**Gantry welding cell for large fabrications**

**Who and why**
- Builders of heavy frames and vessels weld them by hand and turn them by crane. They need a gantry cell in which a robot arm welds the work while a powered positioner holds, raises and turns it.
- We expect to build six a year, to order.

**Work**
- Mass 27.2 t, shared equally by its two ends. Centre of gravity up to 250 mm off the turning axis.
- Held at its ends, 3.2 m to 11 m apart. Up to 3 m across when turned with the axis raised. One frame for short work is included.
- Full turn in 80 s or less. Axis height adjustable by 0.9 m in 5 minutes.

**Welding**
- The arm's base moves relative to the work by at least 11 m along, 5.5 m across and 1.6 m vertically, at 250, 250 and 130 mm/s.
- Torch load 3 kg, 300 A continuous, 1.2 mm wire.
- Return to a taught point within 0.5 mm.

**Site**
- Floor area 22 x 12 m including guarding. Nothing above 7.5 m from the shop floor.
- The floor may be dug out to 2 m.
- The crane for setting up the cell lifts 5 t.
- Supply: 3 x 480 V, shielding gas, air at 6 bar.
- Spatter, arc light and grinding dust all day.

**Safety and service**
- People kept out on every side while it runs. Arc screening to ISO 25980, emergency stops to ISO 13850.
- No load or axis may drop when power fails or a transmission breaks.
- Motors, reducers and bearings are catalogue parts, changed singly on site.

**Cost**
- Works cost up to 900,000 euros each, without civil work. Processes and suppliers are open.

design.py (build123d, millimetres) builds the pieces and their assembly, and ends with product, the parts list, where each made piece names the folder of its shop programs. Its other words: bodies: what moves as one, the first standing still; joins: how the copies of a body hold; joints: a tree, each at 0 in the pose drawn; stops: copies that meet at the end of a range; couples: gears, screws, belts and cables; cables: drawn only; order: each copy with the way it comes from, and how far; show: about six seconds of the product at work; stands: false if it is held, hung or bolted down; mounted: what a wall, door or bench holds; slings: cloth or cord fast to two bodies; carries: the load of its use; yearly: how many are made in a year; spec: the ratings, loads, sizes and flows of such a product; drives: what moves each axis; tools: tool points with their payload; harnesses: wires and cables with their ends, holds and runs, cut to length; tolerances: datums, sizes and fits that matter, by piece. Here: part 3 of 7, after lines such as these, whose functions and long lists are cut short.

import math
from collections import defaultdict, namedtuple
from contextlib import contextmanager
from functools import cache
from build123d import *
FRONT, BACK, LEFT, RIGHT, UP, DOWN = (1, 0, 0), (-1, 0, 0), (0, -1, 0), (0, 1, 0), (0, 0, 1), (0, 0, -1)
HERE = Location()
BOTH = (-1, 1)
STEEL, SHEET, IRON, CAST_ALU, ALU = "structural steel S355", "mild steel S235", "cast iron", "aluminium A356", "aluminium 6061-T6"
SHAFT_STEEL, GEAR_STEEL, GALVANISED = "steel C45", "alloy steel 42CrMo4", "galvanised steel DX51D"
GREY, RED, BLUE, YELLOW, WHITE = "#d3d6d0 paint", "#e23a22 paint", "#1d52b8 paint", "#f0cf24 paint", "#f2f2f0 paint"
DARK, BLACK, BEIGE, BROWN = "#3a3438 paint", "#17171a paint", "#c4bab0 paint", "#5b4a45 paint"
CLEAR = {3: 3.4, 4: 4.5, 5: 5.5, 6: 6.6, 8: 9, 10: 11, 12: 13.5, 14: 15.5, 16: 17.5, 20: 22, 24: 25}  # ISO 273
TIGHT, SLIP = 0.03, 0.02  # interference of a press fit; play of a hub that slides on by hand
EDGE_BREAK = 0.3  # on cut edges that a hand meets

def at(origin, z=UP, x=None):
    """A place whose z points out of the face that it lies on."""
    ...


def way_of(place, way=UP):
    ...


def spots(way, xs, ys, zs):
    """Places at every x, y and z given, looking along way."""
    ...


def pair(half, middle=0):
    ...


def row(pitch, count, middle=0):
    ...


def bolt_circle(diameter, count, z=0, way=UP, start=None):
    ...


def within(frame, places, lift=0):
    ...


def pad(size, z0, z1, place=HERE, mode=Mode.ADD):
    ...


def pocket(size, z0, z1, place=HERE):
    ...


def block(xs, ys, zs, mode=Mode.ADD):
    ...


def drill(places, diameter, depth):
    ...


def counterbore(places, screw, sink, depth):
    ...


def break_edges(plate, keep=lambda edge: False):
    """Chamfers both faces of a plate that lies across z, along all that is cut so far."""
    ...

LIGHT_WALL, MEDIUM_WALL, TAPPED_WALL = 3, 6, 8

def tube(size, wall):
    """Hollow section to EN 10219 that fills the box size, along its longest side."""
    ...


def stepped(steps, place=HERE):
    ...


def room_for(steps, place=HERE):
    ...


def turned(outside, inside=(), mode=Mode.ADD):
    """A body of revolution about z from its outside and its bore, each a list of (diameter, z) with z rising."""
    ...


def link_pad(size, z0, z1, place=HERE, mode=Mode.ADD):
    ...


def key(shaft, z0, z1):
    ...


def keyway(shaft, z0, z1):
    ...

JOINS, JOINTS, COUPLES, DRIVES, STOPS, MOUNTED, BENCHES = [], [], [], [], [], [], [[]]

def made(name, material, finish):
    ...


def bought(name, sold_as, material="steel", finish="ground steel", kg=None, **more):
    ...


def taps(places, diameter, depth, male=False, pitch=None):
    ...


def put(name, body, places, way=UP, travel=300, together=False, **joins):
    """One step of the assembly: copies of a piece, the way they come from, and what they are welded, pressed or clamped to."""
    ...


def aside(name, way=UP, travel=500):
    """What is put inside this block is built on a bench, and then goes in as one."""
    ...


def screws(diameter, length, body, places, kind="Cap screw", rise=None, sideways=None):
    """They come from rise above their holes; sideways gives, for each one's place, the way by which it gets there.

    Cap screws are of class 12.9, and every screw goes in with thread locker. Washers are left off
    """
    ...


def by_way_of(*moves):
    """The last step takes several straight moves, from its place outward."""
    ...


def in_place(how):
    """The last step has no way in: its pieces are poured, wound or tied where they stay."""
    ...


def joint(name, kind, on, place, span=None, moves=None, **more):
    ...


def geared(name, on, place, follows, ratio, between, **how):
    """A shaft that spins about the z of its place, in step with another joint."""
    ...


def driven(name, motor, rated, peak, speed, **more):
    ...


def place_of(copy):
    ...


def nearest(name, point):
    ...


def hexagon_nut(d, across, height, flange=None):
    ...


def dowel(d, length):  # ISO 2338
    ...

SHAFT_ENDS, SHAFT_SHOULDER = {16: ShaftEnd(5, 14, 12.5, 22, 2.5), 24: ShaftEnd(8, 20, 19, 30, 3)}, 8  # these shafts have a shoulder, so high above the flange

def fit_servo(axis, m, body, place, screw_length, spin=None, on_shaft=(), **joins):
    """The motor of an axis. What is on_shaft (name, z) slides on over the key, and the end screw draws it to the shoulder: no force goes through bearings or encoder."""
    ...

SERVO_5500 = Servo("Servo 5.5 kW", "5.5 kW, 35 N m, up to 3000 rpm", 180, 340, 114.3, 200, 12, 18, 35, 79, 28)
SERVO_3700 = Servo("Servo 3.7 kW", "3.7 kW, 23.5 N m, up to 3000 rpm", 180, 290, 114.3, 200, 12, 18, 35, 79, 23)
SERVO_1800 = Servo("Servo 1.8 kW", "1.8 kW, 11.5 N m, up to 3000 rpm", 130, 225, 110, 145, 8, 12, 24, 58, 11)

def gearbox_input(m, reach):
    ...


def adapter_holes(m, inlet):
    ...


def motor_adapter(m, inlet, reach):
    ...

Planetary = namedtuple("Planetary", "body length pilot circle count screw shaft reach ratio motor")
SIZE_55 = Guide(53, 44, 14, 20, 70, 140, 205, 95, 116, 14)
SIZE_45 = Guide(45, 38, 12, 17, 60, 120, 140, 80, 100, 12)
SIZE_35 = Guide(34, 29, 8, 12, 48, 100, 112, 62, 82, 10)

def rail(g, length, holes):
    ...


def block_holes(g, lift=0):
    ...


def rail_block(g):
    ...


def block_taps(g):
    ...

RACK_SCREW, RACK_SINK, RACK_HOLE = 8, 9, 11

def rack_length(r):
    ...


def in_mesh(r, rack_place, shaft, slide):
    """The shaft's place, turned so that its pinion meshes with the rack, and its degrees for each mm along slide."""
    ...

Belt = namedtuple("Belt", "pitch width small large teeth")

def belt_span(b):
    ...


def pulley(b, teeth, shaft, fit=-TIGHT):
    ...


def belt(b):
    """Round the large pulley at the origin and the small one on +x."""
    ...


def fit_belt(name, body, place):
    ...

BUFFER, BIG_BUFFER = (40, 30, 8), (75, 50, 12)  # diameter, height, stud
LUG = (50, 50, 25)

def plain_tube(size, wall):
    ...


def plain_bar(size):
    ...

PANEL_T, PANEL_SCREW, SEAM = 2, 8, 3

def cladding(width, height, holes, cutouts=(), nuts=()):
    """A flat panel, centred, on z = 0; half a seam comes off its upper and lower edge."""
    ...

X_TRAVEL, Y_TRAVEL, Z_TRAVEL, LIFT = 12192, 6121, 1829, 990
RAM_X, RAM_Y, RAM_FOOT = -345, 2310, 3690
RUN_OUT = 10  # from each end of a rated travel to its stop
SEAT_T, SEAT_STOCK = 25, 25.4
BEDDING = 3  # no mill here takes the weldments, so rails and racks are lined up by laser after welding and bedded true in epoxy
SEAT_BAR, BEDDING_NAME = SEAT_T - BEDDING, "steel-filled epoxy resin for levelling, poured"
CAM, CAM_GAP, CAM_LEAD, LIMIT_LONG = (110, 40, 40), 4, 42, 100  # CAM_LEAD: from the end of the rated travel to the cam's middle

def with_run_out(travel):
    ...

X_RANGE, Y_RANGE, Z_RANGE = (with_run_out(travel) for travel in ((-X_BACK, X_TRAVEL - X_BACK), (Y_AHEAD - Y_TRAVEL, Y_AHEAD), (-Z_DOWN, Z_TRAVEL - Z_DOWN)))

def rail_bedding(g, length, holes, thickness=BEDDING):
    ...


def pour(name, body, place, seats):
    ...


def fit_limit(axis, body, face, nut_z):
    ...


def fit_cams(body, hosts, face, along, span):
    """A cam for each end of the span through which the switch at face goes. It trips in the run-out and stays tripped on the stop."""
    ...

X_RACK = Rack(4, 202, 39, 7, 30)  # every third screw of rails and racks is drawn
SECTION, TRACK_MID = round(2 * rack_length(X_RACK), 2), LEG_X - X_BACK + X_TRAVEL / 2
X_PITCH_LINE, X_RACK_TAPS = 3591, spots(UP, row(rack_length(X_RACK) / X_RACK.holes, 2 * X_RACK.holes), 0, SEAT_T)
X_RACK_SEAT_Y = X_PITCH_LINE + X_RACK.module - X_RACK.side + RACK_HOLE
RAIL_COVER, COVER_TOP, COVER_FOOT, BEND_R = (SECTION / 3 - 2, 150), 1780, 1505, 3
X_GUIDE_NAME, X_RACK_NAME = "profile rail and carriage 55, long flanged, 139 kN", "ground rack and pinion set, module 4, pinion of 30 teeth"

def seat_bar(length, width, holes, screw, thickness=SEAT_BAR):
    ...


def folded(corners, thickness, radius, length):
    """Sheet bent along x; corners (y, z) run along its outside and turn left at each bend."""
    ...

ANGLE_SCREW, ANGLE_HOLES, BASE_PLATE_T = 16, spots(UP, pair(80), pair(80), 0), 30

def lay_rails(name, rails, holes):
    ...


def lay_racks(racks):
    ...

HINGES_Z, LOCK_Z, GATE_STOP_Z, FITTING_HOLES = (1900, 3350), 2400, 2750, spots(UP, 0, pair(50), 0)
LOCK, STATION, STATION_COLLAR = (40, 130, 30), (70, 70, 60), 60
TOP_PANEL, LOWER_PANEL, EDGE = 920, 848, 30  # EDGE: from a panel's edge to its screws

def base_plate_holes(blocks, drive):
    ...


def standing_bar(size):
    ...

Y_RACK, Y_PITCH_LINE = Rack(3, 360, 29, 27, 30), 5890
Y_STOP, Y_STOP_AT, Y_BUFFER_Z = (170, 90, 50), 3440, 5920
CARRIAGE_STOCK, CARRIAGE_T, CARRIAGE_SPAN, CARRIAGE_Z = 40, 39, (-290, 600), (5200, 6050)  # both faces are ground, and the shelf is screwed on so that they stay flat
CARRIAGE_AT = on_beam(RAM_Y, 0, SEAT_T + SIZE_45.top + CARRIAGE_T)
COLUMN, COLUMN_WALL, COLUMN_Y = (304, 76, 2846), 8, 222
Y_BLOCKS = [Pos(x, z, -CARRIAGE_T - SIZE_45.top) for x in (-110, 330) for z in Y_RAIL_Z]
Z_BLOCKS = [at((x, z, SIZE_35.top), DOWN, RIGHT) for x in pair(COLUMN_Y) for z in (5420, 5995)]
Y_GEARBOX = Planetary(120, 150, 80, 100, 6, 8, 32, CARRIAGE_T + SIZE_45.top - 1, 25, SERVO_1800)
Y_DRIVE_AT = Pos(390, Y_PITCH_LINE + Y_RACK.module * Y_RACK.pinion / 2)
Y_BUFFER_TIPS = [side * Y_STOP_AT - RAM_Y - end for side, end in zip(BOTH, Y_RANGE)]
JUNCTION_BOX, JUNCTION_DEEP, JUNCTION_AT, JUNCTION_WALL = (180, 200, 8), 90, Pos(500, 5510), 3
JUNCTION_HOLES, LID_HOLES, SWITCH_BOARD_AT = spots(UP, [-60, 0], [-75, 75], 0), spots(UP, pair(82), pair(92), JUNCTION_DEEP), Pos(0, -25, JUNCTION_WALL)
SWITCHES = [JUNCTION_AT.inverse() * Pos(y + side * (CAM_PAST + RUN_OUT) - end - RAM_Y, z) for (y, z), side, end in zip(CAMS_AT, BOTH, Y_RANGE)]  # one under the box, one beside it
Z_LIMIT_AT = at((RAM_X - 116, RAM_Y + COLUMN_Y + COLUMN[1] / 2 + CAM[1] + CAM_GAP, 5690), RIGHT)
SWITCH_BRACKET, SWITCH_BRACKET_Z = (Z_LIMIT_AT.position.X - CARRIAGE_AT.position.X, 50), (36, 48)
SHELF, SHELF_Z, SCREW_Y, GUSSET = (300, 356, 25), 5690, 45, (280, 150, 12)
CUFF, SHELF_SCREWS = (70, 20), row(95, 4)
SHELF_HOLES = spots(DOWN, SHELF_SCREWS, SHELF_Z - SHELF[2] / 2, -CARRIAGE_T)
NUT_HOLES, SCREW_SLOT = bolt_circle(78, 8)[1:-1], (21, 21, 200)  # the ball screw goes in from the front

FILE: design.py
def build_carriage():
    frame, drive, box, shelf_at = CARRIAGE_AT, CARRIAGE_AT * Y_DRIVE_AT * Rot(0, 180, 0), CARRIAGE_AT * JUNCTION_AT, Pos(RAM_X, RAM_Y, SHELF_Z)
    rack_copy = nearest("Y rack", drive.position)
    spin, ratio = in_mesh(Y_RACK, place_of(rack_copy), drive, RIGHT)
    lugs = [frame * at((tip - side * BUFFER[1], Y_BUFFER_Z, -CARRIAGE_T - LUG[0] / 2), (side, 0, 0)) for tip, side in zip(Y_BUFFER_TIPS, BOTH)]
    with aside("carriage", FRONT):
        plate = put("Carriage plate", "carriage", frame)
        put("Switch bracket", "carriage", Z_LIMIT_AT, FRONT, weld=plate)
        put("Buffer lug", "carriage", lugs, BACK, weld=plate)
        with aside("nut shelf", FRONT):
            shelf = put("Nut shelf", "carriage", shelf_at)
            put("Shelf gusset", "carriage", spots(LEFT, frame.position.X, pair(115, RAM_Y), SHELF_Z - SHELF[2]), DOWN, weld=shelf)
            put("Bellows collar", "carriage", shelf_at * Pos(0, SCREW_Y, -SHELF[2]), DOWN, 60, weld=shelf)
        screws(12, 65, "carriage", within(frame, SHELF_HOLES))
        for k, (lug, end) in enumerate(zip(lugs, Y_RANGE)):
            STOPS.append({"joint": "Y", "at": end, "between": [put("Buffer", "carriage", lug, way_of(lug), 40), f"Y stop-{k + 1}"]})
        put("Cam switch", "carriage", within(box, SWITCHES), FRONT, 120)
        put("Switch nut", "carriage", within(box, SWITCHES, -CARRIAGE_T - 4), BACK, 60)
        put("Y gearbox case", "carriage", drive, FRONT)
        output = put("Y gearbox output", "Y pinion", spin, together=True)
        hub = put("Y gearbox input", "Y rotor", drive * Pos(0, 0, -Y_GEARBOX.length), together=True)
        screws(Y_GEARBOX.screw, 55, "carriage", within(drive, bolt_circle(Y_GEARBOX.circle, Y_GEARBOX.count, CARRIAGE_T)))
        pinion = put("Y pinion", "Y pinion", spin * Pos(0, 0, Y_GEARBOX.reach - Y_RACK.side + 1), BACK, 60, press=output)
        case, rotor, _ = fit_servo("Y", SERVO_1800, "carriage", place_of(hub) * Rot(0, 0, 180), 25, place_of(hub))
        mount_ram()
        screws(SIZE_35.thread, 55, "carriage", [frame * place * hole for place in Z_BLOCKS for hole in block_holes(SIZE_35, CARRIAGE_T)])
    for blocks, rise in ((Y_BLOCKS[:2], 450), (Y_BLOCKS[2:], 95)):
        screws(SIZE_45.thread, 55, "carriage", [frame * place * hole for place in blocks for hole in block_holes(SIZE_45, CARRIAGE_T)], rise=rise)
    fit_limit("Z", "carriage", Z_LIMIT_AT, SWITCH_BRACKET_Z[1])
    put("Junction box", "carriage", box, FRONT)
    screws(6, 12, "carriage", within(box, JUNCTION_HOLES, JUNCTION_WALL))
    fit_board("Switch board", "carriage", box * SWITCH_BOARD_AT)
    joint("Y", "slide", "gantry", at((frame * Y_BLOCKS[0]).position, RIGHT), Y_RANGE, "carriage")
    geared("Y pinion", "carriage", drive, "Y", ratio, [pinion, rack_copy], unit=True)
    geared("Y rotor", "carriage", place_of(hub), "Y pinion", Y_GEARBOX.ratio, [hub, output], unit=True)
    driven("Y", (case, rotor), 5700, 14000, 282)


# ======================================================================================================================
# Ram: two flat tubes with the ball screw between them. Its origin is on the floor under its axis.
# ======================================================================================================================
RAM_AT, RAM_GAP = Pos(RAM_X, RAM_Y, 0), 2 * COLUMN_Y - COLUMN[1]
RAM_SIDE, Z_BUFFER_Y = COLUMN_Y + COLUMN[1] / 2, (LUG[1] - RAM_GAP) / 2
RAM_FOOT_PLATE, RAM_FOOT_T, RAM_CAP = ((-195, 235), pair(290)), 30, (310, 550, 20)
COLUMN_Z = (RAM_FOOT + RAM_FOOT_T, RAM_FOOT + RAM_FOOT_T + COLUMN[2])
Z_RAIL_HOLES, Z_RAIL_LONG, Z_RAIL_MID = row(160, 17), 2600, 5130  # every second screw is drawn
Z_SEAT = (Z_RAIL_LONG, 50, 12)
Z_BEDDING = round(RAM_X - COLUMN[0] / 2 - Z_SEAT[2] - SIZE_35.top - CARRIAGE_AT.position.X, 1)
CROSS_PLATE, LOWER_PLATE_Z, UPPER_PLATE_Z = (270, RAM_GAP, 20), 3900, 6430
Z_BELT, Z_LEAD, Z_PULLEY = Belt(8, 20, 22, 38, 70), 10, UPPER_PLATE_Z + 35
SPACER_BORE, SPACER_RIM, SPACER_LONG = SERVO_1800.shaft + 0.2, 38, Z_PULLEY - UPPER_PLATE_Z - SHAFT_SHOULDER  # from the motor's shoulder to its pulley
PULLEY_SPACER = [[(d + ease, 0), (d, 0.5), (d, SPACER_LONG - 0.5), (d + ease, SPACER_LONG)] for d, ease in ((SPACER_RIM, -1), (SPACER_BORE, 1))]
Z_MOTOR_AT, TAKE_UP = Pos(0, SCREW_Y - belt_span(Z_BELT)), 4  # two screws push the motor along to tension the belt
TENSION_LUG, TENSION_LUG_AT, TENSION_SCREW = (130, 12, 16), Z_MOTOR_AT * Pos(0, SERVO_1800.flange / 2, UPPER_PLATE_Z), 25
TENSION_HOLES = spots(RIGHT, pair(53), TENSION_SCREW, -SERVO_1800.plate / 2)
BRAKE, BRAKE_HUB, BRAKE_HOLES = (150, 62), [(44, -52, -6), (110, -24, -14)], bolt_circle(132, 3)  # under the lower screw plate
BRAKE_SOCKET = at((40, 35, -BRAKE[1]), DOWN)
BRAKE_NAME = "spring-applied safety brake size 12, 32 N m, 24 V 40 W, hub bore 24 with keyway"
SUPPORT, SUPPORT_HOLES = [((92, 92, 10), 0, 16), (CUFF[0], 16, 50)], spots(UP, pair(36), pair(36), 0)
JOURNAL = [(30, 0, 50), (52, 10, 40)]
SCREW_SPAN = (LOWER_PLATE_Z + CROSS_PLATE[2], UPPER_PLATE_Z)
OUTRIGGER, OUTRIGGER_T, OUTRIGGER_Z = [(152, 0), (152, 165), (-930, 165), (-1150, 90), (-1150, 0)], 12, 6400
OUTRIGGER_HOLES = spots(UP, row(90, 3), (40, 125), OUTRIGGER_T)
OUTRIGGER_TIE, OUTRIGGER_TIES_AT = (80, 2 * RAM_SIDE, 60), (-600, -1105)
TROUGH, TROUGH_T, TROUGH_X, TROUGH_HOLE = (900, 224, 165), 4, -600, (130, 70, 34)
DUCT, DUCT_AT, DUCT_BRACKET, DUCT_BRACKETS_AT = (2420, 130, 36), Pos(330, RAM_SIDE + 10 + 65, 5040), (260, 10, 130), (3950, 4840, 6140)
BOOSTER_AT, BOOSTER_HOLES = Pos(190, -30, RAM_FOOT + RAM_FOOT_T), spots(UP, 0, pair(105), 0)
Z_GUIDE_NAME, Z_SCREW_NAME = "profile rail and carriage 35, flanged, 49.5 kN", "ball screw and nut 40 x 10, 52.9 kN, with its two flanged bearing units"


@made("Ram column", STEEL, RED)
def make_ram_column():
    with BuildPart() as column:
        tube(COLUMN, COLUMN_WALL)
        drill(spots(BACK, -COLUMN[0] / 2, 0, [z + Z_RAIL_MID - sum(COLUMN_Z) / 2 for z in Z_RAIL_HOLES]), SIZE_35.screw, COLUMN_WALL)
        for side in BOTH:
            drill([at((hole.position.X, side * COLUMN[1] / 2, hole.position.Y + OUTRIGGER_Z - sum(COLUMN_Z) / 2), (0, side, 0)) for hole in OUTRIGGER_HOLES], 8, COLUMN_WALL)
    return column.part


@made("Ram foot", STEEL, RED)
def make_ram_foot():
    with BuildPart() as foot:
        block(*RAM_FOOT_PLATE, (-RAM_FOOT_T, 0))
        fillet(foot.edges().filter_by(Axis.Z), 15)
        drill(spots(UP, pair(BASE_BOLTS / 2), pair(BASE_BOLTS / 2), 0), 16, RAM_FOOT_T)
        drill(within(Rot(180, 0, 0), BASE_DOWELS), 12 - TIGHT, RAM_FOOT_T)
        drill(within(Pos(0, 0, -COLUMN_Z[0]) * BOOSTER_AT, BOOSTER_HOLES), 8, 22)
    return foot.part


BASE_DOWEL, DOWEL_PROUD = (12, 40), 15
DIAMOND, DIAMOND_LAND, DIAMOND_WAIST = 11.92, 2.5, 9.5  # over its lands, their width, and across them


@bought("Base dowel", "ISO2338 12x40")
def make_base_dowel():
    return dowel(*BASE_DOWEL)


@bought("Base diamond pin", "hardened diamond locating pin, shank 12 x 25, head 11.92 x 15", "bearing steel")
def make_base_diamond_pin():  # clocks the arm about the round dowel; relieved toward it, so that the holes' distance may be 0.2 off
    half = [(DIAMOND / 2, -DIAMOND_LAND / 2), (DIAMOND / 2 + 1, 0), (DIAMOND / 2, DIAMOND_LAND / 2), (0, DIAMOND_WAIST / 2)]
    with BuildPart() as pin:
        add(dowel(*BASE_DOWEL))
        with BuildSketch():
            Circle(BASE_DOWEL[0])
            Polygon(half + [(-x, -y) for x, y in half], align=None, mode=Mode.SUBTRACT)
        extrude(amount=DOWEL_PROUD, mode=Mode.SUBTRACT)
        turned(*([(d, 0), (d, DOWEL_PROUD)] for d in (2 * DIAMOND, DIAMOND)), mode=Mode.SUBTRACT)
    return pin.part


@made("Ram cap", STEEL, RED)
def make_ram_cap():
    return plain_bar(RAM_CAP)


def cross_plate(motor):
    with BuildPart() as plate:
        pad(CROSS_PLATE[:2], 0, CROSS_PLATE[2])
        drill(within(Pos(0, SCREW_Y), SUPPORT_HOLES, CROSS_PLATE[2]), 8, CROSS_PLATE[2])
        link_pad(SCREW_SLOT, 0, CROSS_PLATE[2], Pos(0, SCREW_Y), Mode.SUBTRACT)
        if motor:
            pocket(motor.pilot + TAKE_UP, 0, CROSS_PLATE[2], Z_MOTOR_AT)
            drill(adapter_holes(motor, Z_MOTOR_AT), motor.screw + TAKE_UP, CROSS_PLATE[2])
        else:
            drill(within(Pos(0, SCREW_Y), BRAKE_HOLES, CROSS_PLATE[2]), CLEAR[6], CROSS_PLATE[2])
    return plate.part


@made("Tension lug", STEEL, RED)
def make_tension_lug():
    """Its origin is at the edge of the motor's flange."""
    with BuildPart() as lug:
        block(pair(TENSION_LUG[0] / 2), (TAKE_UP, TAKE_UP + TENSION_LUG[1]), (-TENSION_LUG[2], 0))
        drill(TENSION_HOLES, 6, TENSION_SCREW)
    return lug.part


@bought("Screw brake", BRAKE_NAME, finish="blackened steel", kg=4.6, threads=taps(BRAKE_HOLES, 6, 14))
def make_screw_brake():
    with BuildPart() as brake:
        pad(BRAKE[0], -BRAKE[1], 0)
        chamfer(brake.edges().sort_by(Axis.Z)[0], 3)
        room_for([*BRAKE_HUB, (34, -6, 0)])
        drill(BRAKE_HOLES, 6, 14)
    return brake.part


@bought("Screw brake hub", BRAKE_NAME, kg=0.7)
def make_screw_brake_hub():
    with BuildPart() as hub:
        stepped(BRAKE_HUB)
        pocket(24 - TIGHT, -BRAKE[1], 0)
        keyway(24, -BRAKE[1], 0)
    return hub.part


@bought("Flange nut", "hexagon flange nut M8, class 10, to EN 1661", finish="zinc steel", threads=taps([Pos(0, 0, 8)], 8, 8))
def make_flange_nut():
    return hexagon_nut(8, 13, 8, 17.9)


@made("Lower screw plate", STEEL, RED)
def make_lower_screw_plate():
    return cross_plate(None)


@made("Upper screw plate", STEEL, RED)
def make_upper_screw_plate():
    return cross_plate(SERVO_1800)


@made("Z rail seat", STEEL, RED)
def make_z_rail_seat():
    return seat_bar(*Z_SEAT[:2], spots(UP, Z_RAIL_HOLES, 0, SEAT_T), SIZE_35.screw, Z_SEAT[2])


@bought("Z rail bedding", BEDDING_NAME + " for a Z rail", "resin", "#4a4a4c plastic", 0.56)
def make_z_rail_bedding():
    return rail_bedding(SIZE_35, Z_RAIL_LONG, Z_RAIL_HOLES, Z_BEDDING)


@bought("Z rail", Z_GUIDE_NAME, "bearing steel", kg=16.4)
def make_z_rail():
    return rail(SIZE_35, Z_RAIL_LONG, Z_RAIL_HOLES)


@bought("Block 35", Z_GUIDE_NAME, "bearing steel", kg=1.6, threads=block_taps(SIZE_35))
def make_block_35():
    return rail_block(SIZE_35)


SUPPORTS_AT = [Pos(0, 0, SCREW_SPAN[0]), at((0, 0, SCREW_SPAN[1]), DOWN)]


@bought("Ball screw", Z_SCREW_NAME, "bearing steel", kg=24, threads=taps([Pos(0, 0, SCREW_SPAN[1] - 51)], 40, SCREW_SPAN[1] - SCREW_SPAN[0] - 102, True, Z_LEAD))
def make_ball_screw():
    with BuildPart() as screw:
        stepped([(40, SCREW_SPAN[0] + 51, SCREW_SPAN[1] - 51), (30, *SCREW_SPAN), (24, LOWER_PLATE_Z + BRAKE_HUB[0][1], Z_PULLEY + Z_BELT.width + 4)])
        for place in SUPPORTS_AT:
            stepped(JOURNAL[1:], place)
        key(24, Z_PULLEY + 2, Z_PULLEY + Z_BELT.width + 2)
        key(24, LOWER_PLATE_Z + BRAKE_HUB[0][1] + 2, LOWER_PLATE_Z + BRAKE_HUB[0][2] - 2)
    return screw.part


@bought("Ball nut", Z_SCREW_NAME, "bearing steel", kg=1.5, threads=taps([Pos(0, 0, 100)], 40, 100, False, Z_LEAD))
def make_ball_nut():
    with BuildPart() as nut:
        stepped([(93, 0, 16), (63, 16, 100)])
        pocket(40, 0, 100)
        counterbore(within(HERE, NUT_HOLES, 16), 8, 8, 16)
    return nut.part


@bought("Screw bearing unit", Z_SCREW_NAME, finish="blackened steel", kg=1.6)
def make_screw_bearing_unit():
    with BuildPart() as unit:
        stepped(SUPPORT)
        room_for(JOURNAL)
        drill(within(HERE, SUPPORT_HOLES, 16), CLEAR[8], 16)
    return unit.part


@bought("Z large pulley", "timing pulley HTD 8M, 38 teeth, 20 mm belt, bore 24, keyway")
def make_z_large_pulley():
    return pulley(Z_BELT, Z_BELT.large, 24)


@bought("Z small pulley", "timing pulley HTD 8M, 22 teeth, 20 mm belt, bore 24, keyway")
def make_z_small_pulley():
    return pulley(Z_BELT, Z_BELT.small, SERVO_1800.shaft, SLIP)


@made("Pulley spacer", SHAFT_STEEL, "blackened steel")
def make_pulley_spacer():
    with BuildPart() as spacer:
        turned(*PULLEY_SPACER)
        keyway(SERVO_1800.shaft, 0, SPACER_LONG)
    return spacer.part


@bought("Z belt", "timing belt HTD 8M, 20 wide, 560 long", "rubber", "black rubber")
def make_z_belt():
    return belt(Z_BELT)


BELLOWS_SPAN = (SCREW_SPAN[0] + SUPPORT[1][2], SHELF_Z - SHELF[2] - CUFF[1])


@bought("Screw bellows", "zipped round bellows 70 x 100, coated cloth, with a hose clip on each cuff", "cloth", "black fabric", 0.9)
def make_screw_bellows():
    low, high = BELLOWS_SPAN
    folds = [(30 * (k % 2), z) for k, z in enumerate(row((high - low) / 80, 81, (low + high) / 2))]
    return turned_piece([[(d + swell, z) for swell, z in [(0, low - CUFF[1]), *folds, (0, high + CUFF[1])]] for d in (CUFF[0] + 4, CUFF[0])])


@made("Outrigger", STEEL, RED)
def make_outrigger():
    with BuildPart() as plate:
        with BuildSketch():
            Polygon(OUTRIGGER, align=None)
        extrude(amount=OUTRIGGER_T)
        drill(OUTRIGGER_HOLES, CLEAR[8], OUTRIGGER_T)
    return plate.part


@made("Outrigger tie", STEEL, RED)
def make_outrigger_tie():
    return plain_tube(OUTRIGGER_TIE, LIGHT_WALL)


def channel_section(size):
    _, width, high = size
    return [(-width / 2, high), (-width / 2, 0), (width / 2, 0), (width / 2, high)]


def channel(size, thickness, radius):
    folded(channel_section(size), thickness, radius, size[0])


@made("Cable trough", SHEET, RED)
def make_cable_trough():
    with BuildPart() as trough:
        channel(TROUGH, TROUGH_T, TROUGH_T + 1)
        for x in row(210, 4):
            pocket(TROUGH_HOLE, *pair(TROUGH[1] / 2), at((x, 0, 0.55 * TROUGH[2]), LEFT))
        bend_lines = trough.edges().filter_by(Axis.X).filter_by_position(Axis.Z, -1, 3 * TROUGH_T)
        across = trough.edges().filter_by(Axis.Y).filter_by(lambda edge: math.isclose(edge.length, TROUGH_T))
        chamfer(trough.edges() - bend_lines - across, EDGE_BREAK)
    return trough.part


DUCT_HOLES = [at((z - DUCT_AT.position.Z, -DUCT[1] / 2 + PANEL_T, 22), RIGHT) for z in DUCT_BRACKETS_AT]


@made("Ram duct", SHEET, WHITE)
def make_ram_duct():
    with BuildPart() as duct:
        channel(DUCT, PANEL_T, BEND_R)
        drill(DUCT_HOLES, CLEAR[PANEL_SCREW], PANEL_T)
    return duct.part


@made("Duct bracket", SHEET, RED)
def make_duct_bracket():
    with BuildPart() as bracket:
        Box(*DUCT_BRACKET)
        drill(spots(RIGHT, DUCT_BRACKET[0] / 2 - 22, DUCT_BRACKET[1] / 2, 0), PANEL_SCREW, DUCT_BRACKET[1])
    return bracket.part


@bought("Wire booster", "wire assist feeder 24 V 60 W, on its stand", "aluminium", "black plastic", 5)
def make_wire_booster():
    with BuildPart() as booster:
        pad((80, 240, 8), 0, 8)
        pad((80, 150, 10), 8, 110)
        pad((30, 60, 5), 110, 150)
        pad((90, 170, 14), 150, 270, Pos(0, 40))
        pad(70, 0, 130, at((0, 0, 215), LEFT))
        drill(within(HERE, BOOSTER_HOLES, 8), CLEAR[8], 8)
    return booster.part


def mount_ram():
    shelf = RAM_AT * Pos(0, Z_BUFFER_Y, SHELF_Z)
    buffers = [shelf * Pos(40, 0), shelf * at((-40, 0, -SHELF[2]), DOWN)]
    seats = [RAM_AT * at((-COLUMN[0] / 2, y, Z_RAIL_MID), BACK, UP) for y in pair(COLUMN_Y)]
    rails = within(HERE, seats, Z_SEAT[2] + Z_BEDDING)
    rubbers = [put("Buffer", "carriage", place, way_of(place), 40) for place in buffers]
    with aside("ram", FRONT):
        foot = put("Ram foot", "ram", RAM_AT * Pos(0, 0, COLUMN_Z[0]))
        columns = put("Ram column", "ram", [RAM_AT * Pos(0, y, sum(COLUMN_Z) / 2) for y in pair(COLUMN_Y)], weld=foot)
        put("Lower screw plate", "ram", RAM_AT * Pos(0, 0, LOWER_PLATE_Z), FRONT, weld=columns)
        upper = put("Upper screw plate", "ram", RAM_AT * Pos(0, 0, UPPER_PLATE_Z), FRONT, weld=columns)
        put("Tension lug", "ram", RAM_AT * TENSION_LUG_AT, DOWN, weld=upper)
        fit_cams("ram", [columns[1]] * 2, Z_LIMIT_AT, DOWN, Z_RANGE)
        put("Ram cap", "ram", RAM_AT * Pos(0, 0, COLUMN_Z[1] + RAM_CAP[2] / 2), weld=columns)
        lugs = put("Buffer lug", "ram", [place * Pos(0, 0, BUFFER[1] + abs(end) + LUG[2]) for place, end in zip(buffers, Z_RANGE)], FRONT, weld=columns[0])
        for name, place in zip(("Base dowel", "Base diamond pin"), within(BASE_AT, BASE_DOWELS, -DOWEL_PROUD)):
            put(name, "ram", place, DOWN, 60, press=foot)
        bars = [put("Z rail seat", "ram", seat, BACK, weld=column) for seat, column in zip(seats, columns)]
        for place, bar in zip(rails, bars):
            pour("Z rail bedding", "ram", place, bar)
        put("Z rail", "ram", rails, BACK)
        screws(SIZE_35.screw, 40, "ram", [place * Pos(x, 0, SIZE_35.height - SIZE_35.sink) for place in rails for x in Z_RAIL_HOLES])
        put("Block 35", "carriage", within(CARRIAGE_AT, Z_BLOCKS), UP, 1300)
    STOPS.extend({"joint": "Z", "at": end, "between": [lug, rubber]} for end, lug, rubber in zip(Z_RANGE, lugs, rubbers))


def equip_ram():
    axis = RAM_AT * Pos(0, SCREW_Y)
    screw = put("Ball screw", "Z screw", axis, FRONT)
    nut = put("Ball nut", "carriage", axis * Pos(0, 0, SHELF_Z), together=True)
    put("Screw bearing unit", "ram", within(axis, SUPPORTS_AT), together=True)
    screws(8, 25, "carriage", within(axis, NUT_HOLES, SHELF_Z + 8))
    for place in within(axis, SUPPORTS_AT):
        screws(8, 35, "ram", within(place, SUPPORT_HOLES, 16))
    put("Screw brake", "ram", axis * Pos(0, 0, LOWER_PLATE_Z))
    put("Screw brake hub", "Z screw", axis * Pos(0, 0, LOWER_PLATE_Z), together=True, press=screw)
    by_way_of((0, 0, -60), (300, 0, 0))
    screws(6, 30, "ram", within(axis, BRAKE_HOLES, SCREW_SPAN[0]))
    large = put("Z large pulley", "Z screw", axis * Pos(0, 0, Z_PULLEY), UP, 30, press=screw)
    motor = RAM_AT * Z_MOTOR_AT * Pos(0, 0, UPPER_PLATE_Z) * Rot(0, 0, -90)
    case, rotor, small = fit_servo("Z", SERVO_1800, "ram", motor, 45, on_shaft=[("Pulley spacer", SHAFT_SHOULDER), ("Z small pulley", Z_PULLEY - UPPER_PLATE_Z)])
    put("Flange nut", "ram", within(motor, bolt_circle(SERVO_1800.circle, 4, CROSS_PLATE[2], start=45)), UP, 15)
    loop = fit_belt("Z belt", "ram", axis * Pos(0, 0, Z_PULLEY) * Rot(0, 0, -90))
    screws(6, TENSION_SCREW, "ram", within(RAM_AT * TENSION_LUG_AT, TENSION_HOLES), "Set screw")
    put("Screw bellows", "ram", axis, clamp=["Screw bearing unit-1", "Bellows collar-1"])
    in_place("opened")
    sides = [RAM_AT * at((0, y, OUTRIGGER_Z), LEFT) for y in (-RAM_SIDE, RAM_SIDE + OUTRIGGER_T)]
    with aside("outrigger", BACK):
        plates = put("Outrigger", "ram", sides)
        put("Outrigger tie", "ram", [RAM_AT * Pos(x, 0, OUTRIGGER_Z + 45) for x in OUTRIGGER_TIES_AT], weld=plates)
        put("Cable trough", "ram", RAM_AT * Pos(TROUGH_X, RAM_SIDE + OUTRIGGER_T + TROUGH[1] / 2, OUTRIGGER_Z - 5), RIGHT, weld=plates[1])
    screws(8, 20, "ram", within(sides[0], OUTRIGGER_HOLES))
    screws(8, 20, "ram", [hole * at((0, 0, -OUTRIGGER_T), DOWN) for hole in within(sides[1], OUTRIGGER_HOLES)])
    duct = RAM_AT * DUCT_AT * at((0, 0, 0), BACK, UP)
    put("Duct bracket", "ram", [RAM_AT * Pos(DUCT_AT.position.X - DUCT_BRACKET[0] / 2, RAM_SIDE + DUCT_BRACKET[1] / 2, z) for z in DUCT_BRACKETS_AT], FRONT, weld="Ram column-2")
    put("Ram duct", "ram", duct, FRONT, 60)
    screws(PANEL_SCREW, 12, "ram", within(duct, DUCT_HOLES), "Button screw")
    put("Wire booster", "ram", RAM_AT * BOOSTER_AT, FRONT)
    screws(8, 20, "ram", within(RAM_AT * BOOSTER_AT, BOOSTER_HOLES, 8))
    joint("Z", "slide", "carriage", RAM_AT * Pos(0, 0, SHELF_Z), Z_RANGE, "ram")
    geared("Z screw", "ram", axis * Pos(0, 0, UPPER_PLATE_Z), "Z", 360 / Z_LEAD, [screw, nut], unit=True)
    geared("Z rotor", "ram", motor, "Z screw", Z_BELT.large / Z_BELT.small, [small, large], belt=loop)
    driven("Z", (case, rotor), 11000, 27000, 145)

# ======================================================================================================================
# Positioner: two like towers. A tower's origin is on the floor under its faceplate's face, +x toward the work.
# ======================================================================================================================
AXIS_Z, HEAD_X, TAIL_X, WIDEST = 2489, -300, 2500, 12192
TAIL_TRAVEL = WIDEST - (TAIL_X - HEAD_X)
TAIL_RANGE, LIFT_RANGE = with_run_out((0, TAIL_TRAVEL)), with_run_out((-LIFT, 0))
TOWERS = {"Head": Pos(HEAD_X, 0, 0), "Tail": Pos(TAIL_X, 0, 0) * Rot(0, 0, 180)}
TOWER_FRONT, TOWER_LONG, TOWER_WIDE, TOWER_TOP, TOWER_ROOF_T = -205, 1975, 1340, 3170, 8
TOWER_MID, TOWER_BASE_Z = TOWER_FRONT - TOWER_LONG / 2, SEAT_T + SIZE_55.top
TOWER_Z = (TOWER_BASE_Z + BASE_PLATE_T, TOWER_TOP - TOWER_ROOF_T)
FACE = at((0, 0, AXIS_Z), FRONT)

# ---- The tailstock's rails on the pit's floor
PIT_BED, PIT_RAIL_Y, PIT_RAIL_HOLES = (6000, 200), 560, row(360, 17)
PIT_TRACK = Pos(TAIL_X - TOWER_MID + TAIL_TRAVEL / 2, 0, 0)
BED_ANCHORS, RACK_BED_ANCHORS = spots(UP, row(450, 13), pair(100 - 25), SEAT_T), spots(UP, row(1200, 5), -70, SEAT_T)
TOWER_BLOCKS = [Pos(x, y, -SIZE_55.top) for x in (*pair(560, TOWER_MID), -1000) for y in pair(PIT_RAIL_Y)]  # the overhung work puts up to 120 kN on a front block
PIT_GUIDE_NAME = "roller profile rail and carriage 55, long flanged, 174 kN, 374 kN static, with steel scrapers"
TAIL_DRIVE_AT, TAIL_LIMIT_AT = Pos(-1750, -250, BASE_PLATE_T), Pos(TOWER_MID - 200, -485, CAM[1] + CAM_GAP - SIZE_55.top)
PIT_RACKS = PIT_TRACK * Pos(TOWER_MID - TAIL_DRIVE_AT.position.X, 0)  # the middle of the pinion's way
PIT_PITCH_LINE = -TAIL_DRIVE_AT.position.Y - X_RACK.module * X_RACK.pinion / 2
STOOL, STOOL_FOOT, STOOL_ANCHORS = (150, 160), (330, 200), spots(UP, pair(135), pair(70), SEAT_T)


@made("Pit rail bed", STEEL, GREY)
def make_pit_rail_bed():
    with BuildPart() as bed:
        add(seat_bar(*PIT_BED, spots(UP, PIT_RAIL_HOLES, 0, SEAT_T), SIZE_55.screw, SEAT_T))
        drill(BED_ANCHORS, CLEAR[16], SEAT_T)
    return bed.part


@made("Pit rack bed", STEEL, GREY)
def make_pit_rack_bed():
    with BuildPart() as bed:
        add(seat_bar(SECTION, PIT_BED[1], X_RACK_TAPS, RACK_SCREW, SEAT_T))
        drill(RACK_BED_ANCHORS, CLEAR[16], SEAT_T)
    return bed.part


@bought("Pit rail", PIT_GUIDE_NAME, "bearing steel", kg=91)
def make_pit_rail():
    return rail(SIZE_55, PIT_BED[0], PIT_RAIL_HOLES)


@bought("Roller block 55", PIT_GUIDE_NAME, "bearing steel", kg=6.8, threads=block_taps(SIZE_55))
def make_roller_block_55():
    return rail_block(SIZE_55)


@made("Stool foot", STEEL, GREY)
def make_stool_foot():
    return seat_bar(*STOOL_FOOT, STOOL_ANCHORS, CLEAR[16], SEAT_T)


@made("Headstock stool", STEEL, GREY)
def make_headstock_stool():
    with BuildPart() as stool:
        pad(STOOL, SEAT_T, TOWER_BASE_Z)
        drill(block_holes(SIZE_55, SEAT_T), SIZE_55.thread, 36)
    return stool.part


@bought("Bed anchor", "bonded floor anchor M16 x 190, with nut and washer", finish="zinc steel", threads=taps([HERE], 16, SEAT_T, True), hosted=True)
def make_bed_anchor():
    """Its host is the pit's floor. What stands in the concrete is left off"""
    with BuildPart() as stud:
        stepped([(16, -SEAT_T, 24), (30, 0, 3)])
        with BuildSketch(Plane.XY.offset(3)):
            RegularPolygon(12, 6, major_radius=False)
        extrude(amount=15)
    return stud.part


def build_pit_track():
    beds = [put("Pit rail bed", "ground", PIT_TRACK * Pos(x, y)) for x in row(PIT_BED[0], 2) for y in pair(PIT_RAIL_Y)]
    rack_beds = [put("Pit rack bed", "ground", PIT_RACKS * Pos(x, PIT_PITCH_LINE + X_RACK_SEAT_Y - X_PITCH_LINE)) for x in row(SECTION, 2)]
    feet = put("Stool foot", "ground", [TOWERS["Head"] * Pos(p.position.X, p.position.Y) for p in TOWER_BLOCKS])
    for foot in feet:
        put("Headstock stool", "ground", place_of(foot), weld=foot)
    for copies, holes in ((beds, BED_ANCHORS), (rack_beds, RACK_BED_ANCHORS), (feet, STOOL_ANCHORS)):
        MOUNTED.extend(copies + put("Bed anchor", "ground", [hole for copy in copies for hole in within(place_of(copy), holes)]))
    fit_cams("ground", beds[1::2], TOWERS["Tail"] * Pos(0, 0, TOWER_BASE_Z) * TAIL_LIMIT_AT, FRONT, TAIL_RANGE)
    lay_rails("Pit rail", [place_of(bed) * Pos(0, 0, SEAT_T) for bed in beds], PIT_RAIL_HOLES)
    lay_racks([PIT_RACKS * Pos(x, PIT_PITCH_LINE, SEAT_T) for x in row(rack_length(X_RACK), 4)])


# ---- Tower frame
UPRIGHT, UPRIGHT_WALL = (304, 76, TOWER_Z[1] - TOWER_Z[0]), 10
UPRIGHT_X, UPRIGHT_Y = TOWER_FRONT - UPRIGHT[0] / 2, (TOWER_WIDE - UPRIGHT[1]) / 2
TOWER_POST = (100, 100, UPRIGHT[2])
FRONT_RAIL, APRON_TOP = (60, TOWER_WIDE - 2 * UPRIGHT[1], 100), 1335
BRACE, BRACE_ANGLE, BRACE_BAY, BRACES_AT = (60, 80), 40, TOWER_LONG - UPRIGHT[0] - TOWER_POST[0], pair(730, sum(TOWER_Z) / 2)
LIFT_RAIL_HOLES, LIFT_RAIL_LONG, LIFT_RAIL_Z = row(240, 9), 2160, 1804
FRONT_PLATE = (580, TOWER_Z[1] - APRON_TOP, 6)
FRONT_PLATE_HOLES = spots(UP, pair(200), (LUG[1] - FRONT_PLATE[1]) / 2, FRONT_PLATE[2] / 2)
TOP_RAIL, ROOF_LUG, TOP_SCREWS = (BRACE_BAY, 50, 50), (60, UPRIGHT[1] - 2 * UPRIGHT_WALL, 40), row(480, 3)
TOP_RAIL_X, TOP_RAIL_Y, RAIL_BOLTS = TOWER_FRONT - UPRIGHT[0] - BRACE_BAY / 2, (TOWER_WIDE - TOP_RAIL[1]) / 2, row(700, 3)
ROOF_BOLTS = [*spots(UP, [TOP_RAIL_X - TOWER_MID + x for x in RAIL_BOLTS], pair(TOP_RAIL_Y), TOWER_ROOF_T), *spots(UP, UPRIGHT_X - TOWER_MID, pair(UPRIGHT_Y), TOWER_ROOF_T)]  # it comes off for the jack and its nut
STATION_AT, STATION_PLATE = at((TOWER_FRONT - TOWER_LONG + STATION[2], 500, 1400), BACK, LEFT), (140, 130, 8)
WAY_COVER_AT = Pos(TOWER_FRONT, 0, TOWER_BASE_Z + BASE_PLATE_T / 2)
WAY_COVER_HOLES, WAY_COVER_WIDE, WAY_COVER_BAR, WAY_COVER_CASE = spots(FRONT, 0, pair(635), 0), 1180, (5, 1300, 26), 160
JACK_X, JACK_FOOT, JACK_HOLES = -640, (300, 440, 20), spots(UP, pair(120), pair(190), 0)
BASE_RIB, RAIL_SHOULDER, BLOCK_KEY = (100, 1180, 50), (LIFT_RAIL_LONG, 12, 12), (130, 15, 20)
CABLE_POST_AT = Pos(-1300, 130, sum(TOWER_Z) / 2)
SKIRT = 325
TOWER_SIDES = {"Head": {"Tower skirt": SKIRT, "Head side panel": 885, "Head duct panel": 885, "Head top panel": 950}, "Tail": {"Tower skirt": SKIRT, "Tail side panel": 1325, "Tail top panel": 1395}}
BACK_PANEL, PANEL_PITCH = (TOWER_TOP - TOWER_Z[0]) / 2, 442  # a panel has a space between screws for each whole such pitch of its height, and at least one
APRON, EDGE_STRIP = (TOWER_WIDE, APRON_TOP - TOWER_Z[0] - SKIRT), (UPRIGHT[1], TOWER_TOP - APRON_TOP)
PIT_DUCT, PIT_DUCT_X, PIT_DUCT_Z = (120, 2590, 120), HEAD_X + TOWER_FRONT - UPRIGHT[0] - 60, 1605
TAIL_CHAIN_Y, TAIL_CHAIN_Z = -300, 437
TAIL_MOUTH = ((110, 100, 20), TAIL_CHAIN_Y, TAIL_CHAIN_Z - TOWER_Z[0] - BACK_PANEL / 2)
STATION_HOLE = (STATION_COLLAR + 4, -STATION_AT.position.Y, STATION_AT.position.Z - TOWER_Z[0] - BACK_PANEL / 2)


def tower_panel_holes(span, height):
    spaces = max(int(height // PANEL_PITCH), 1)
    return [(x, y) for x in sorted(set(pair(span / 2))) for y in row((height - 2 * EDGE) / spaces, spaces + 1)]


def stack(heights):
    """The middle of each panel of a stack."""
    return [TOWER_Z[0] + sum(heights[:k]) + height / 2 for k, height in enumerate(heights)]


def screw_heights(*stacks):
    return sorted({round(middle + y - sum(TOWER_Z) / 2, 3) for heights in stacks for middle, height in zip(stack(heights), heights) for _, y in tower_panel_holes(0, height)})


SIDE_SCREWS = screw_heights(*(list(panels.values()) for panels in TOWER_SIDES.values()))


@made("Tower base", STEEL, GREY)
def make_tower_base():
    with BuildPart() as base:
        pad((TOWER_LONG, TOWER_WIDE, 10), 0, BASE_PLATE_T, Pos(TOWER_MID, 0))
        break_edges(base)
        base_plate_holes(TOWER_BLOCKS, TAIL_DRIVE_AT)
        drill(within(Pos(JACK_X, 0), JACK_HOLES, BASE_PLATE_T), 20, BASE_PLATE_T)
        pocket(18, 0, LIMIT_LONG, TAIL_LIMIT_AT)
        drill(within(Pos(0, 0, -TOWER_BASE_Z) * WAY_COVER_AT, WAY_COVER_HOLES), 8, 22)
    return base.part


@made("Base rib", STEEL, GREY)
def make_base_rib():  # carries the jack's load out to the blocks
    return standing_bar(BASE_RIB)


@made("Rail shoulder", STEEL, GREY)
def make_rail_shoulder():  # set against the rail and welded: it takes the side load of the overhung work off the rail's screws
    return standing_bar(RAIL_SHOULDER)


@made("Block key", STEEL, DARK)
def make_block_key():  # does the same for a block's screws
    return standing_bar(BLOCK_KEY)


@made("Tower upright", STEEL, GREY)
def make_tower_upright():
    with BuildPart() as upright:
        tube(UPRIGHT, UPRIGHT_WALL)
        for side in BOTH:
            drill(spots((0, side, 0), UPRIGHT[0] / 2 - EDGE, side * UPRIGHT[1] / 2, SIDE_SCREWS), PANEL_SCREW, UPRIGHT_WALL)
        drill(spots(FRONT, UPRIGHT[0] / 2, 0, screw_heights([SKIRT, APRON[1], EDGE_STRIP[1]])), PANEL_SCREW, UPRIGHT_WALL)
    return upright.part


@made("Tower post", STEEL, GREY)
def make_tower_post():
    half = TOWER_POST[0] / 2
    with BuildPart() as post:
        tube(TOWER_POST, TAPPED_WALL)
        for side in BOTH:
            drill(spots((0, side, 0), EDGE - half, side * half, SIDE_SCREWS), PANEL_SCREW, TAPPED_WALL)
        drill(spots(BACK, -half, 0, screw_heights([BACK_PANEL] * 2)), PANEL_SCREW, TAPPED_WALL)
    return post.part


@made("Tower brace", STEEL, GREY)
def make_tower_brace():
    with BuildPart() as brace:
        tube((2 * BRACE_BAY, *BRACE), MEDIUM_WALL)
        pad((BRACE_BAY, 2 * BRACE[0]), *pair(BRACE_BAY), Rot(0, BRACE_ANGLE, 0), Mode.INTERSECT)
    return brace.part


@made("Tower front rail", STEEL, GREY)
def make_tower_front_rail():
    return plain_tube(FRONT_RAIL, TAPPED_WALL)


@made("Tower top rail", STEEL, GREY)
def make_tower_top_rail():
    with BuildPart() as member:
        Box(*TOP_RAIL)
        drill(spots(UP, RAIL_BOLTS, 0, TOP_RAIL[2] / 2), 16, 36)
        for side in BOTH:
            drill(spots((0, side, 0), [TOWER_MID - TOP_RAIL_X + x for x in TOP_SCREWS], side * TOP_RAIL[1] / 2, TOP_RAIL[2] / 2 + TOWER_ROOF_T - EDGE), PANEL_SCREW, 18)
    return member.part


@made("Roof lug", STEEL, GREY)
def make_roof_lug():
    with BuildPart() as lug:
        pad(ROOF_LUG[:2], -ROOF_LUG[2], 0)
        drill([HERE], 16, ROOF_LUG[2])
    return lug.part


@made("Station plate", STEEL, GREY)
def make_station_plate():
    with BuildPart() as plate:
        pad(STATION_PLATE[:2], -STATION_PLATE[2], 0)
        drill(FITTING_HOLES, 6, STATION_PLATE[2])
    return plate.part


@made("Tower front plate", STEEL, GREY)
def make_tower_front_plate():
    with BuildPart() as plate:
        Box(*FRONT_PLATE)
        drill(FRONT_PLATE_HOLES, CLEAR[8] + 1, FRONT_PLATE[2])
    return plate.part


@made("Tower roof", STEEL, GREY)
def make_tower_roof():
    with BuildPart() as roof:
        pad((TOWER_LONG, TOWER_WIDE, 10), 0, TOWER_ROOF_T)
        break_edges(roof)
        drill(ROOF_BOLTS, CLEAR[16] + 1, TOWER_ROOF_T)
    return roof.part


@made("Lift rail seat", STEEL, GREY)
def make_lift_rail_seat():
    return seat_bar(LIFT_RAIL_LONG, 80, spots(UP, LIFT_RAIL_HOLES, 0, SEAT_T), SIZE_55.screw)


@bought("Lift rail bedding", BEDDING_NAME + " for a lift rail", "resin", "#4a4a4c plastic", 0.54)
def make_lift_rail_bedding():
    return rail_bedding(SIZE_55, LIFT_RAIL_LONG, LIFT_RAIL_HOLES)


@bought("Lift rail", X_GUIDE_NAME, "bearing steel", kg=33)
def make_lift_rail():
    return rail(SIZE_55, LIFT_RAIL_LONG, LIFT_RAIL_HOLES)


def tower_side_holes(name, height):
    return tower_panel_holes(TOWER_LONG - 2 * EDGE, height) + [(x, height / 2 - EDGE) for x in TOP_SCREWS if "top" in name]


def tower_side(tower, name, cutouts=()):
    height = TOWER_SIDES[tower][name]
    return cladding(TOWER_LONG, height, tower_side_holes(name, height), cutouts)


@made("Tower skirt", SHEET, GREY)
def make_tower_skirt():
    return tower_side("Head", "Tower skirt")


@made("Head side panel", SHEET, GREY)
def make_head_side_panel():
    return tower_side("Head", "Head side panel")


@made("Head duct panel", SHEET, GREY)
def make_head_duct_panel():
    middle = stack(list(TOWER_SIDES["Head"].values()))[2]
    notch = (2 * (UPRIGHT[0] + PIT_DUCT[0] + 8), PIT_DUCT[2] + 4, 8)  # open toward the upright, which closes it
    return tower_side("Head", "Head duct panel", [(notch, -TOWER_LONG / 2, PIT_DUCT_Z - middle)])


@made("Head top panel", SHEET, GREY)
def make_head_top_panel():
    return tower_side("Head", "Head top panel")


@made("Tail side panel", SHEET, GREY)
def make_tail_side_panel():
    return tower_side("Tail", "Tail side panel")


@made("Tail top panel", SHEET, GREY)
def make_tail_top_panel():
    return tower_side("Tail", "Tail top panel")


BACK_HOLES = tower_panel_holes(TOWER_WIDE - TOWER_POST[1], BACK_PANEL)
SKIRT_HOLES, APRON_HOLES, STRIP_HOLES = tower_panel_holes(2 * UPRIGHT_Y, SKIRT), tower_panel_holes(2 * UPRIGHT_Y, APRON[1]), tower_panel_holes(0, EDGE_STRIP[1])


@made("Tower back panel", SHEET, GREY)
def make_tower_back_panel():
    return cladding(TOWER_WIDE, BACK_PANEL, BACK_HOLES)


@made("Head back panel", SHEET, GREY)
def make_head_back_panel():
    return cladding(TOWER_WIDE, BACK_PANEL, BACK_HOLES, [STATION_HOLE])


@made("Tail cable panel", SHEET, GREY)
def make_tail_cable_panel():
    return cladding(TOWER_WIDE, BACK_PANEL, BACK_HOLES, [TAIL_MOUTH, STATION_HOLE])


@made("Tower front skirt", SHEET, GREY)
def make_tower_front_skirt():
    return cladding(TOWER_WIDE, SKIRT, SKIRT_HOLES)


@made("Tower apron", SHEET, GREY)
def make_tower_apron():
    return cladding(*APRON, APRON_HOLES)


@made("Tower edge strip", SHEET, GREY)
def make_tower_edge_strip():
    return cladding(*EDGE_STRIP, STRIP_HOLES)


# ---- A roll-up apron between the towers keeps spatter off the pit's rails, rack and cables
WAY_COVER_NAME = "spring roll-up way cover 1180 x 12600, spatter-proof coated aramid"
WAY_COVER_CASE_AT = at((WAY_COVER_BAR[0] + WAY_COVER_CASE / 2, 0, 67), LEFT)


@bought("Way cover bar", WAY_COVER_NAME, finish="zinc steel", kg=1.3)
def make_way_cover_bar():
    with BuildPart() as bar:
        block((0, WAY_COVER_BAR[0]), pair(WAY_COVER_BAR[1] / 2), pair(WAY_COVER_BAR[2] / 2))
        drill(within(HERE, WAY_COVER_HOLES, WAY_COVER_BAR[0]), CLEAR[8] + 1, WAY_COVER_BAR[0])  # ISO 273 coarse, as the two holes lie far apart
    return bar.part


@bought("Way cover case", WAY_COVER_NAME, finish=GREY, kg=30)
def make_way_cover_case():
    with BuildPart() as case:
        add(make_way_cover_bar())
        pad((WAY_COVER_CASE, WAY_COVER_CASE, 8), *pair(WAY_COVER_WIDE / 2 + 8), WAY_COVER_CASE_AT)
    return case.part


@bought("Way cover apron", WAY_COVER_NAME, "cloth", "grey fabric", 3.5, flexible=True)
def make_way_cover_apron():
    with BuildPart() as apron:
        block((WAY_COVER_BAR[0], TAIL_X - HEAD_X - 2 * TOWER_FRONT - WAY_COVER_BAR[0] - WAY_COVER_CASE), pair(WAY_COVER_WIDE / 2), pair(0.5))
    return apron.part


def fit_way_cover():
    head, tail = (tower * WAY_COVER_AT for tower in TOWERS.values())
    for name, body, place in (("Way cover bar", "ground", head), ("Way cover case", "tailstock", tail)):
        put(name, body, place)
        by_way_of(way_of(place, FRONT) * 10, (0, -2000, 0))
        screws(8, 20, body, within(place, WAY_COVER_HOLES, WAY_COVER_BAR[0]), rise=22)
    put("Way cover apron", "ground", head)
    in_place("opened")


# ---- Lift: a self-locking screw jack on the base, its nut under the saddle
JACK_NAME = "worm gearbox with lead screw Tr80 x 12, safety nut and pinned stop collar, 200 kN, 80 to 1"
NUT_Z, NUT_HIGH = APRON_TOP + 30 + LIFT, 110
JACK_RATIO, JACK_SCREW, JACK_LEAD, JACK_TOP, JACK_INLET = 80, 80, 12, NUT_Z + NUT_HIGH + RUN_OUT - TOWER_Z[0], at((-200, -110, 150), FRONT)
STOP_COLLAR = (105, JACK_TOP, JACK_TOP + 70)  # the lift's upper stop: the jack's force stays within its own screw
JACK_WHEEL, JACK_NUT_HOLES = [(JACK_SCREW, 60, JACK_TOP), (184, 130, 170)], bolt_circle(145, 6, -35, DOWN)


@bought("Jack housing", JACK_NAME, "cast iron", DARK, 70, threads=taps(adapter_holes(SERVO_3700, JACK_INLET), 12, 30))
def make_jack_housing():
    with BuildPart() as housing:
        pad(250, 0, 230)
        fillet(housing.edges().sort_by(Axis.Z)[-1], 30)
        pad(JACK_FOOT, 0, 30)
        pad(110, 0, 330, JACK_INLET)
        motor_adapter(SERVO_3700, JACK_INLET, 300)
        room_for(JACK_WHEEL)
        drill(within(HERE, JACK_HOLES, 30), CLEAR[20], 30)
    return housing.part


@bought("Jack worm", JACK_NAME, kg=2.8)
def make_jack_worm():
    return gearbox_input(SERVO_3700, 300)


@bought("Jack screw", JACK_NAME, kg=95, threads=taps([Pos(0, 0, JACK_TOP)], JACK_SCREW, JACK_TOP - 240, True, JACK_LEAD))
def make_jack_screw():
    with BuildPart() as screw:
        stepped([*JACK_WHEEL, STOP_COLLAR])
        chamfer(screw.edges().sort_by(Axis.Z)[-1], 6)
    return screw.part


@bought("Jack nut", JACK_NAME, "phosphor bronze", "bronze", 10.5, threads=taps([Pos(0, 0, NUT_HIGH)], JACK_SCREW, NUT_HIGH + 35, False, JACK_LEAD))
def make_jack_nut():
    with BuildPart() as nut:
        stepped([(180, -35, 0), (110, 0, NUT_HIGH)])
        pocket(JACK_SCREW, -35, NUT_HIGH)
        drill(JACK_NUT_HOLES, CLEAR[16], 35)
    return nut.part


# ---- Saddle. Plate, ring and faceplate are drawn about the axis: z out of the face, y up.
FACEPLATE, FACEPLATE_T, FACEPLATE_BORE, HAND_HOLE = 1829, 49, 400, (200, Pos(-269, -650))
FACEPLATE_STOCK, FACEPLATE_SEAM = 50, 640  # the thickest and widest plate that the table cuts: the unloaded top is butt welded on and dressed flush
FACE_BOLTS, FACE_SINK, FACE_SCREW = bolt_circle(1050, 24, start=0), 41, (20, 90)
FIXTURE_TAP_DEEP = 38  # blind, since the earth shoes and the pinion run just behind them
FIXTURE_TAPS = [hole for radius in (270, 350, 430, 620, 700, 780) for hole in bolt_circle(2 * radius, 8, start=0)]
HANGER_BOLTS = [*((radius * math.sqrt(0.5),) * 2 for radius in (700, 780)), (545, 492), (495, 650)]  # beside and below the axis; the last two have holes of their own
HANGER_DOWELS, HANGER_DOWEL = [(592, 492), (498, 604)], (25, 100)  # reamed through hanger and faceplate, screwed together in the works and match marked
SLEW_MODULE, SLEW_TEETH, SLEW_PINION, SLEW_BORE, SLEW_RACE, SLEW_WIDTH, SLEW_BACK = 10, 120, 17, 780, 950, 97, -160
SLEW_BOLTS, SLEW_SINK = bolt_circle(860, 24, SLEW_BACK), 33
SLEW_NAME = "four-point slewing ring 780 x 1220 x 108, external gear module 10, 120 teeth, sealed"
SADDLE, SADDLE_T = (pair(590), (-930, 658)), 40
TURN_GEARBOX, TURN_LEAN = Planetary(220, 400, 150, 190, 20, 12, 105, SADDLE_T - SLEW_BACK - FACEPLATE_T - 3, 212, SERVO_5500), 37
TURN_GEARBOX_NAME = "three-stage planetary gearbox 212 to 1, 6000 N m, 9000 N m peak, with splined shaft, for a 180 servo flange"
SPLINE, SPLINE_LONG, END_PLATE, END_PLATE_HOLES = (10, 82, 92, 12), 63, (108, 10), bolt_circle(48, 3)  # ISO 14: splines, root, tip, width; 100 MPa on the flanks at peak torque
PINION_WIDTH = SLEW_WIDTH - 4
PINION_SHOULDER = TURN_GEARBOX.reach - PINION_WIDTH
SPLINE_END = PINION_SHOULDER + SPLINE_LONG - 0.5  # short of the hub, so that the end plate clamps it
TURN_DRIVE_AT = Pos((Rot(0, 0, -TURN_LEAN) * Pos(0, SLEW_MODULE * (SLEW_TEETH + SLEW_PINION) / 2, SLEW_BACK - SADDLE_T)).position)
CHEEK_Y = UPRIGHT_Y - UPRIGHT[1] / 2 - SEAT_T - SIZE_55.top - SADDLE_T / 2
CHEEK_FOOT, CHEEK_SOLE = NUT_Z - AXIS_Z, -710
CHEEK_TOE = UPRIGHT_X + SIZE_55.block_width / 2 + BLOCK_KEY[1]
SADDLE_CHEEK = [(SLEW_BACK - SADDLE_T, CHEEK_FOOT), (SLEW_BACK - SADDLE_T, 340), (-440, 340), (-800, 150), (-800, CHEEK_FOOT), (-440, CHEEK_SOLE), (CHEEK_TOE, CHEEK_SOLE), (CHEEK_TOE, CHEEK_FOOT)]
LIFT_BLOCKS_AT = (-600, 220)
NUT_PLATE, WEB_THICK, WEB_PEAK = (320, 2 * CHEEK_Y - SADDLE_T, 40), 25, 460
SHOES_AT, SHOE_HOLES, SHOE_BODY = [Pos(x, 0, SLEW_BACK) for x in pair(340)], spots(DOWN, 0, pair(48), -SADDLE_T), 60  # they come out backward, with the faceplate on
LIFT_STOP = (40, 140, AXIS_Z + CHEEK_SOLE + LIFT_RANGE[0] - TOWER_Z[0])
LIFT_LIMIT_AT = at((-465, UPRIGHT_Y - UPRIGHT[1] / 2 - CAM[1] - CAM_GAP, AXIS_Z + 260), LEFT)


@made("Lift stop", STEEL, GREY)
def make_lift_stop():  # the lower stop: one under each cheek leads the load and the jack's pull into base and upright
    return standing_bar(LIFT_STOP)


@made("Saddle plate", STEEL, DARK)
def make_saddle_plate():
    back = SLEW_BACK - SADDLE_T
    with BuildPart() as plate:
        block(*SADDLE, (back, SLEW_BACK))
        fillet(plate.edges().filter_by(Axis.Z), 20)
        pocket(560, back, SLEW_BACK)
        drill(SLEW_BOLTS, 20, SADDLE_T)
        pocket(TURN_GEARBOX.pilot + 0.6, 0, SADDLE_T, TURN_DRIVE_AT)  # the pilot bears the tooth force, the screws the torque
        drill(within(TURN_DRIVE_AT, bolt_circle(TURN_GEARBOX.circle, TURN_GEARBOX.count, SADDLE_T)), CLEAR[TURN_GEARBOX.screw], SADDLE_T)
        for shoe in SHOES_AT:
            drill([shoe], SHOE_BODY + 2, SADDLE_T)
            drill(within(shoe, SHOE_HOLES), 8, 24)
    return plate.part


@made("Saddle cheek", STEEL, DARK)
def make_saddle_cheek():
    with BuildPart() as cheek:
        with BuildSketch():
            Polygon(SADDLE_CHEEK, align=None)
            fillet(vertices().sort_by_distance(Vector(SADDLE_CHEEK[-1]))[0], 10)
        extrude(amount=SADDLE_T / 2, both=True)
        for z in LIFT_BLOCKS_AT:
            drill(within(Pos(UPRIGHT_X, z) * Rot(0, 0, 90), block_holes(SIZE_55, SADDLE_T / 2 - SIZE_55.top)), CLEAR[SIZE_55.thread], SADDLE_T)
        pocket(18, *pair(SADDLE_T / 2), Pos(LIFT_LIMIT_AT.position.X, LIFT_LIMIT_AT.position.Z - AXIS_Z))
    return cheek.part


@made("Nut plate", STEEL, DARK)
def make_nut_plate():
    with BuildPart() as plate:
        pad(NUT_PLATE[:2], 0, NUT_PLATE[2])
        pocket(114, 0, NUT_PLATE[2])
        drill(within(HERE, JACK_NUT_HOLES, -35), 16, NUT_PLATE[2])
    return plate.part


@made("Saddle web", STEEL, DARK)
def make_saddle_web():
    half = [(NUT_PLATE[1] / 2, CHEEK_FOOT + NUT_PLATE[2]), (NUT_PLATE[1] / 2, 150), (100, WEB_PEAK)]
    with BuildPart() as web:
        with BuildSketch():
            Polygon(half + [(-x, y) for x, y in half[::-1]], align=None)
        extrude(amount=WEB_THICK / 2, both=True)
    return web.part


def slew_race(play):
    middle = (SLEW_BACK - FACEPLATE_T) / 2
    return [(SLEW_RACE + play, SLEW_BACK + BEDDING), (SLEW_RACE + play, middle - 15), (SLEW_RACE + play + 30, middle), (SLEW_RACE + play, middle + 15)]
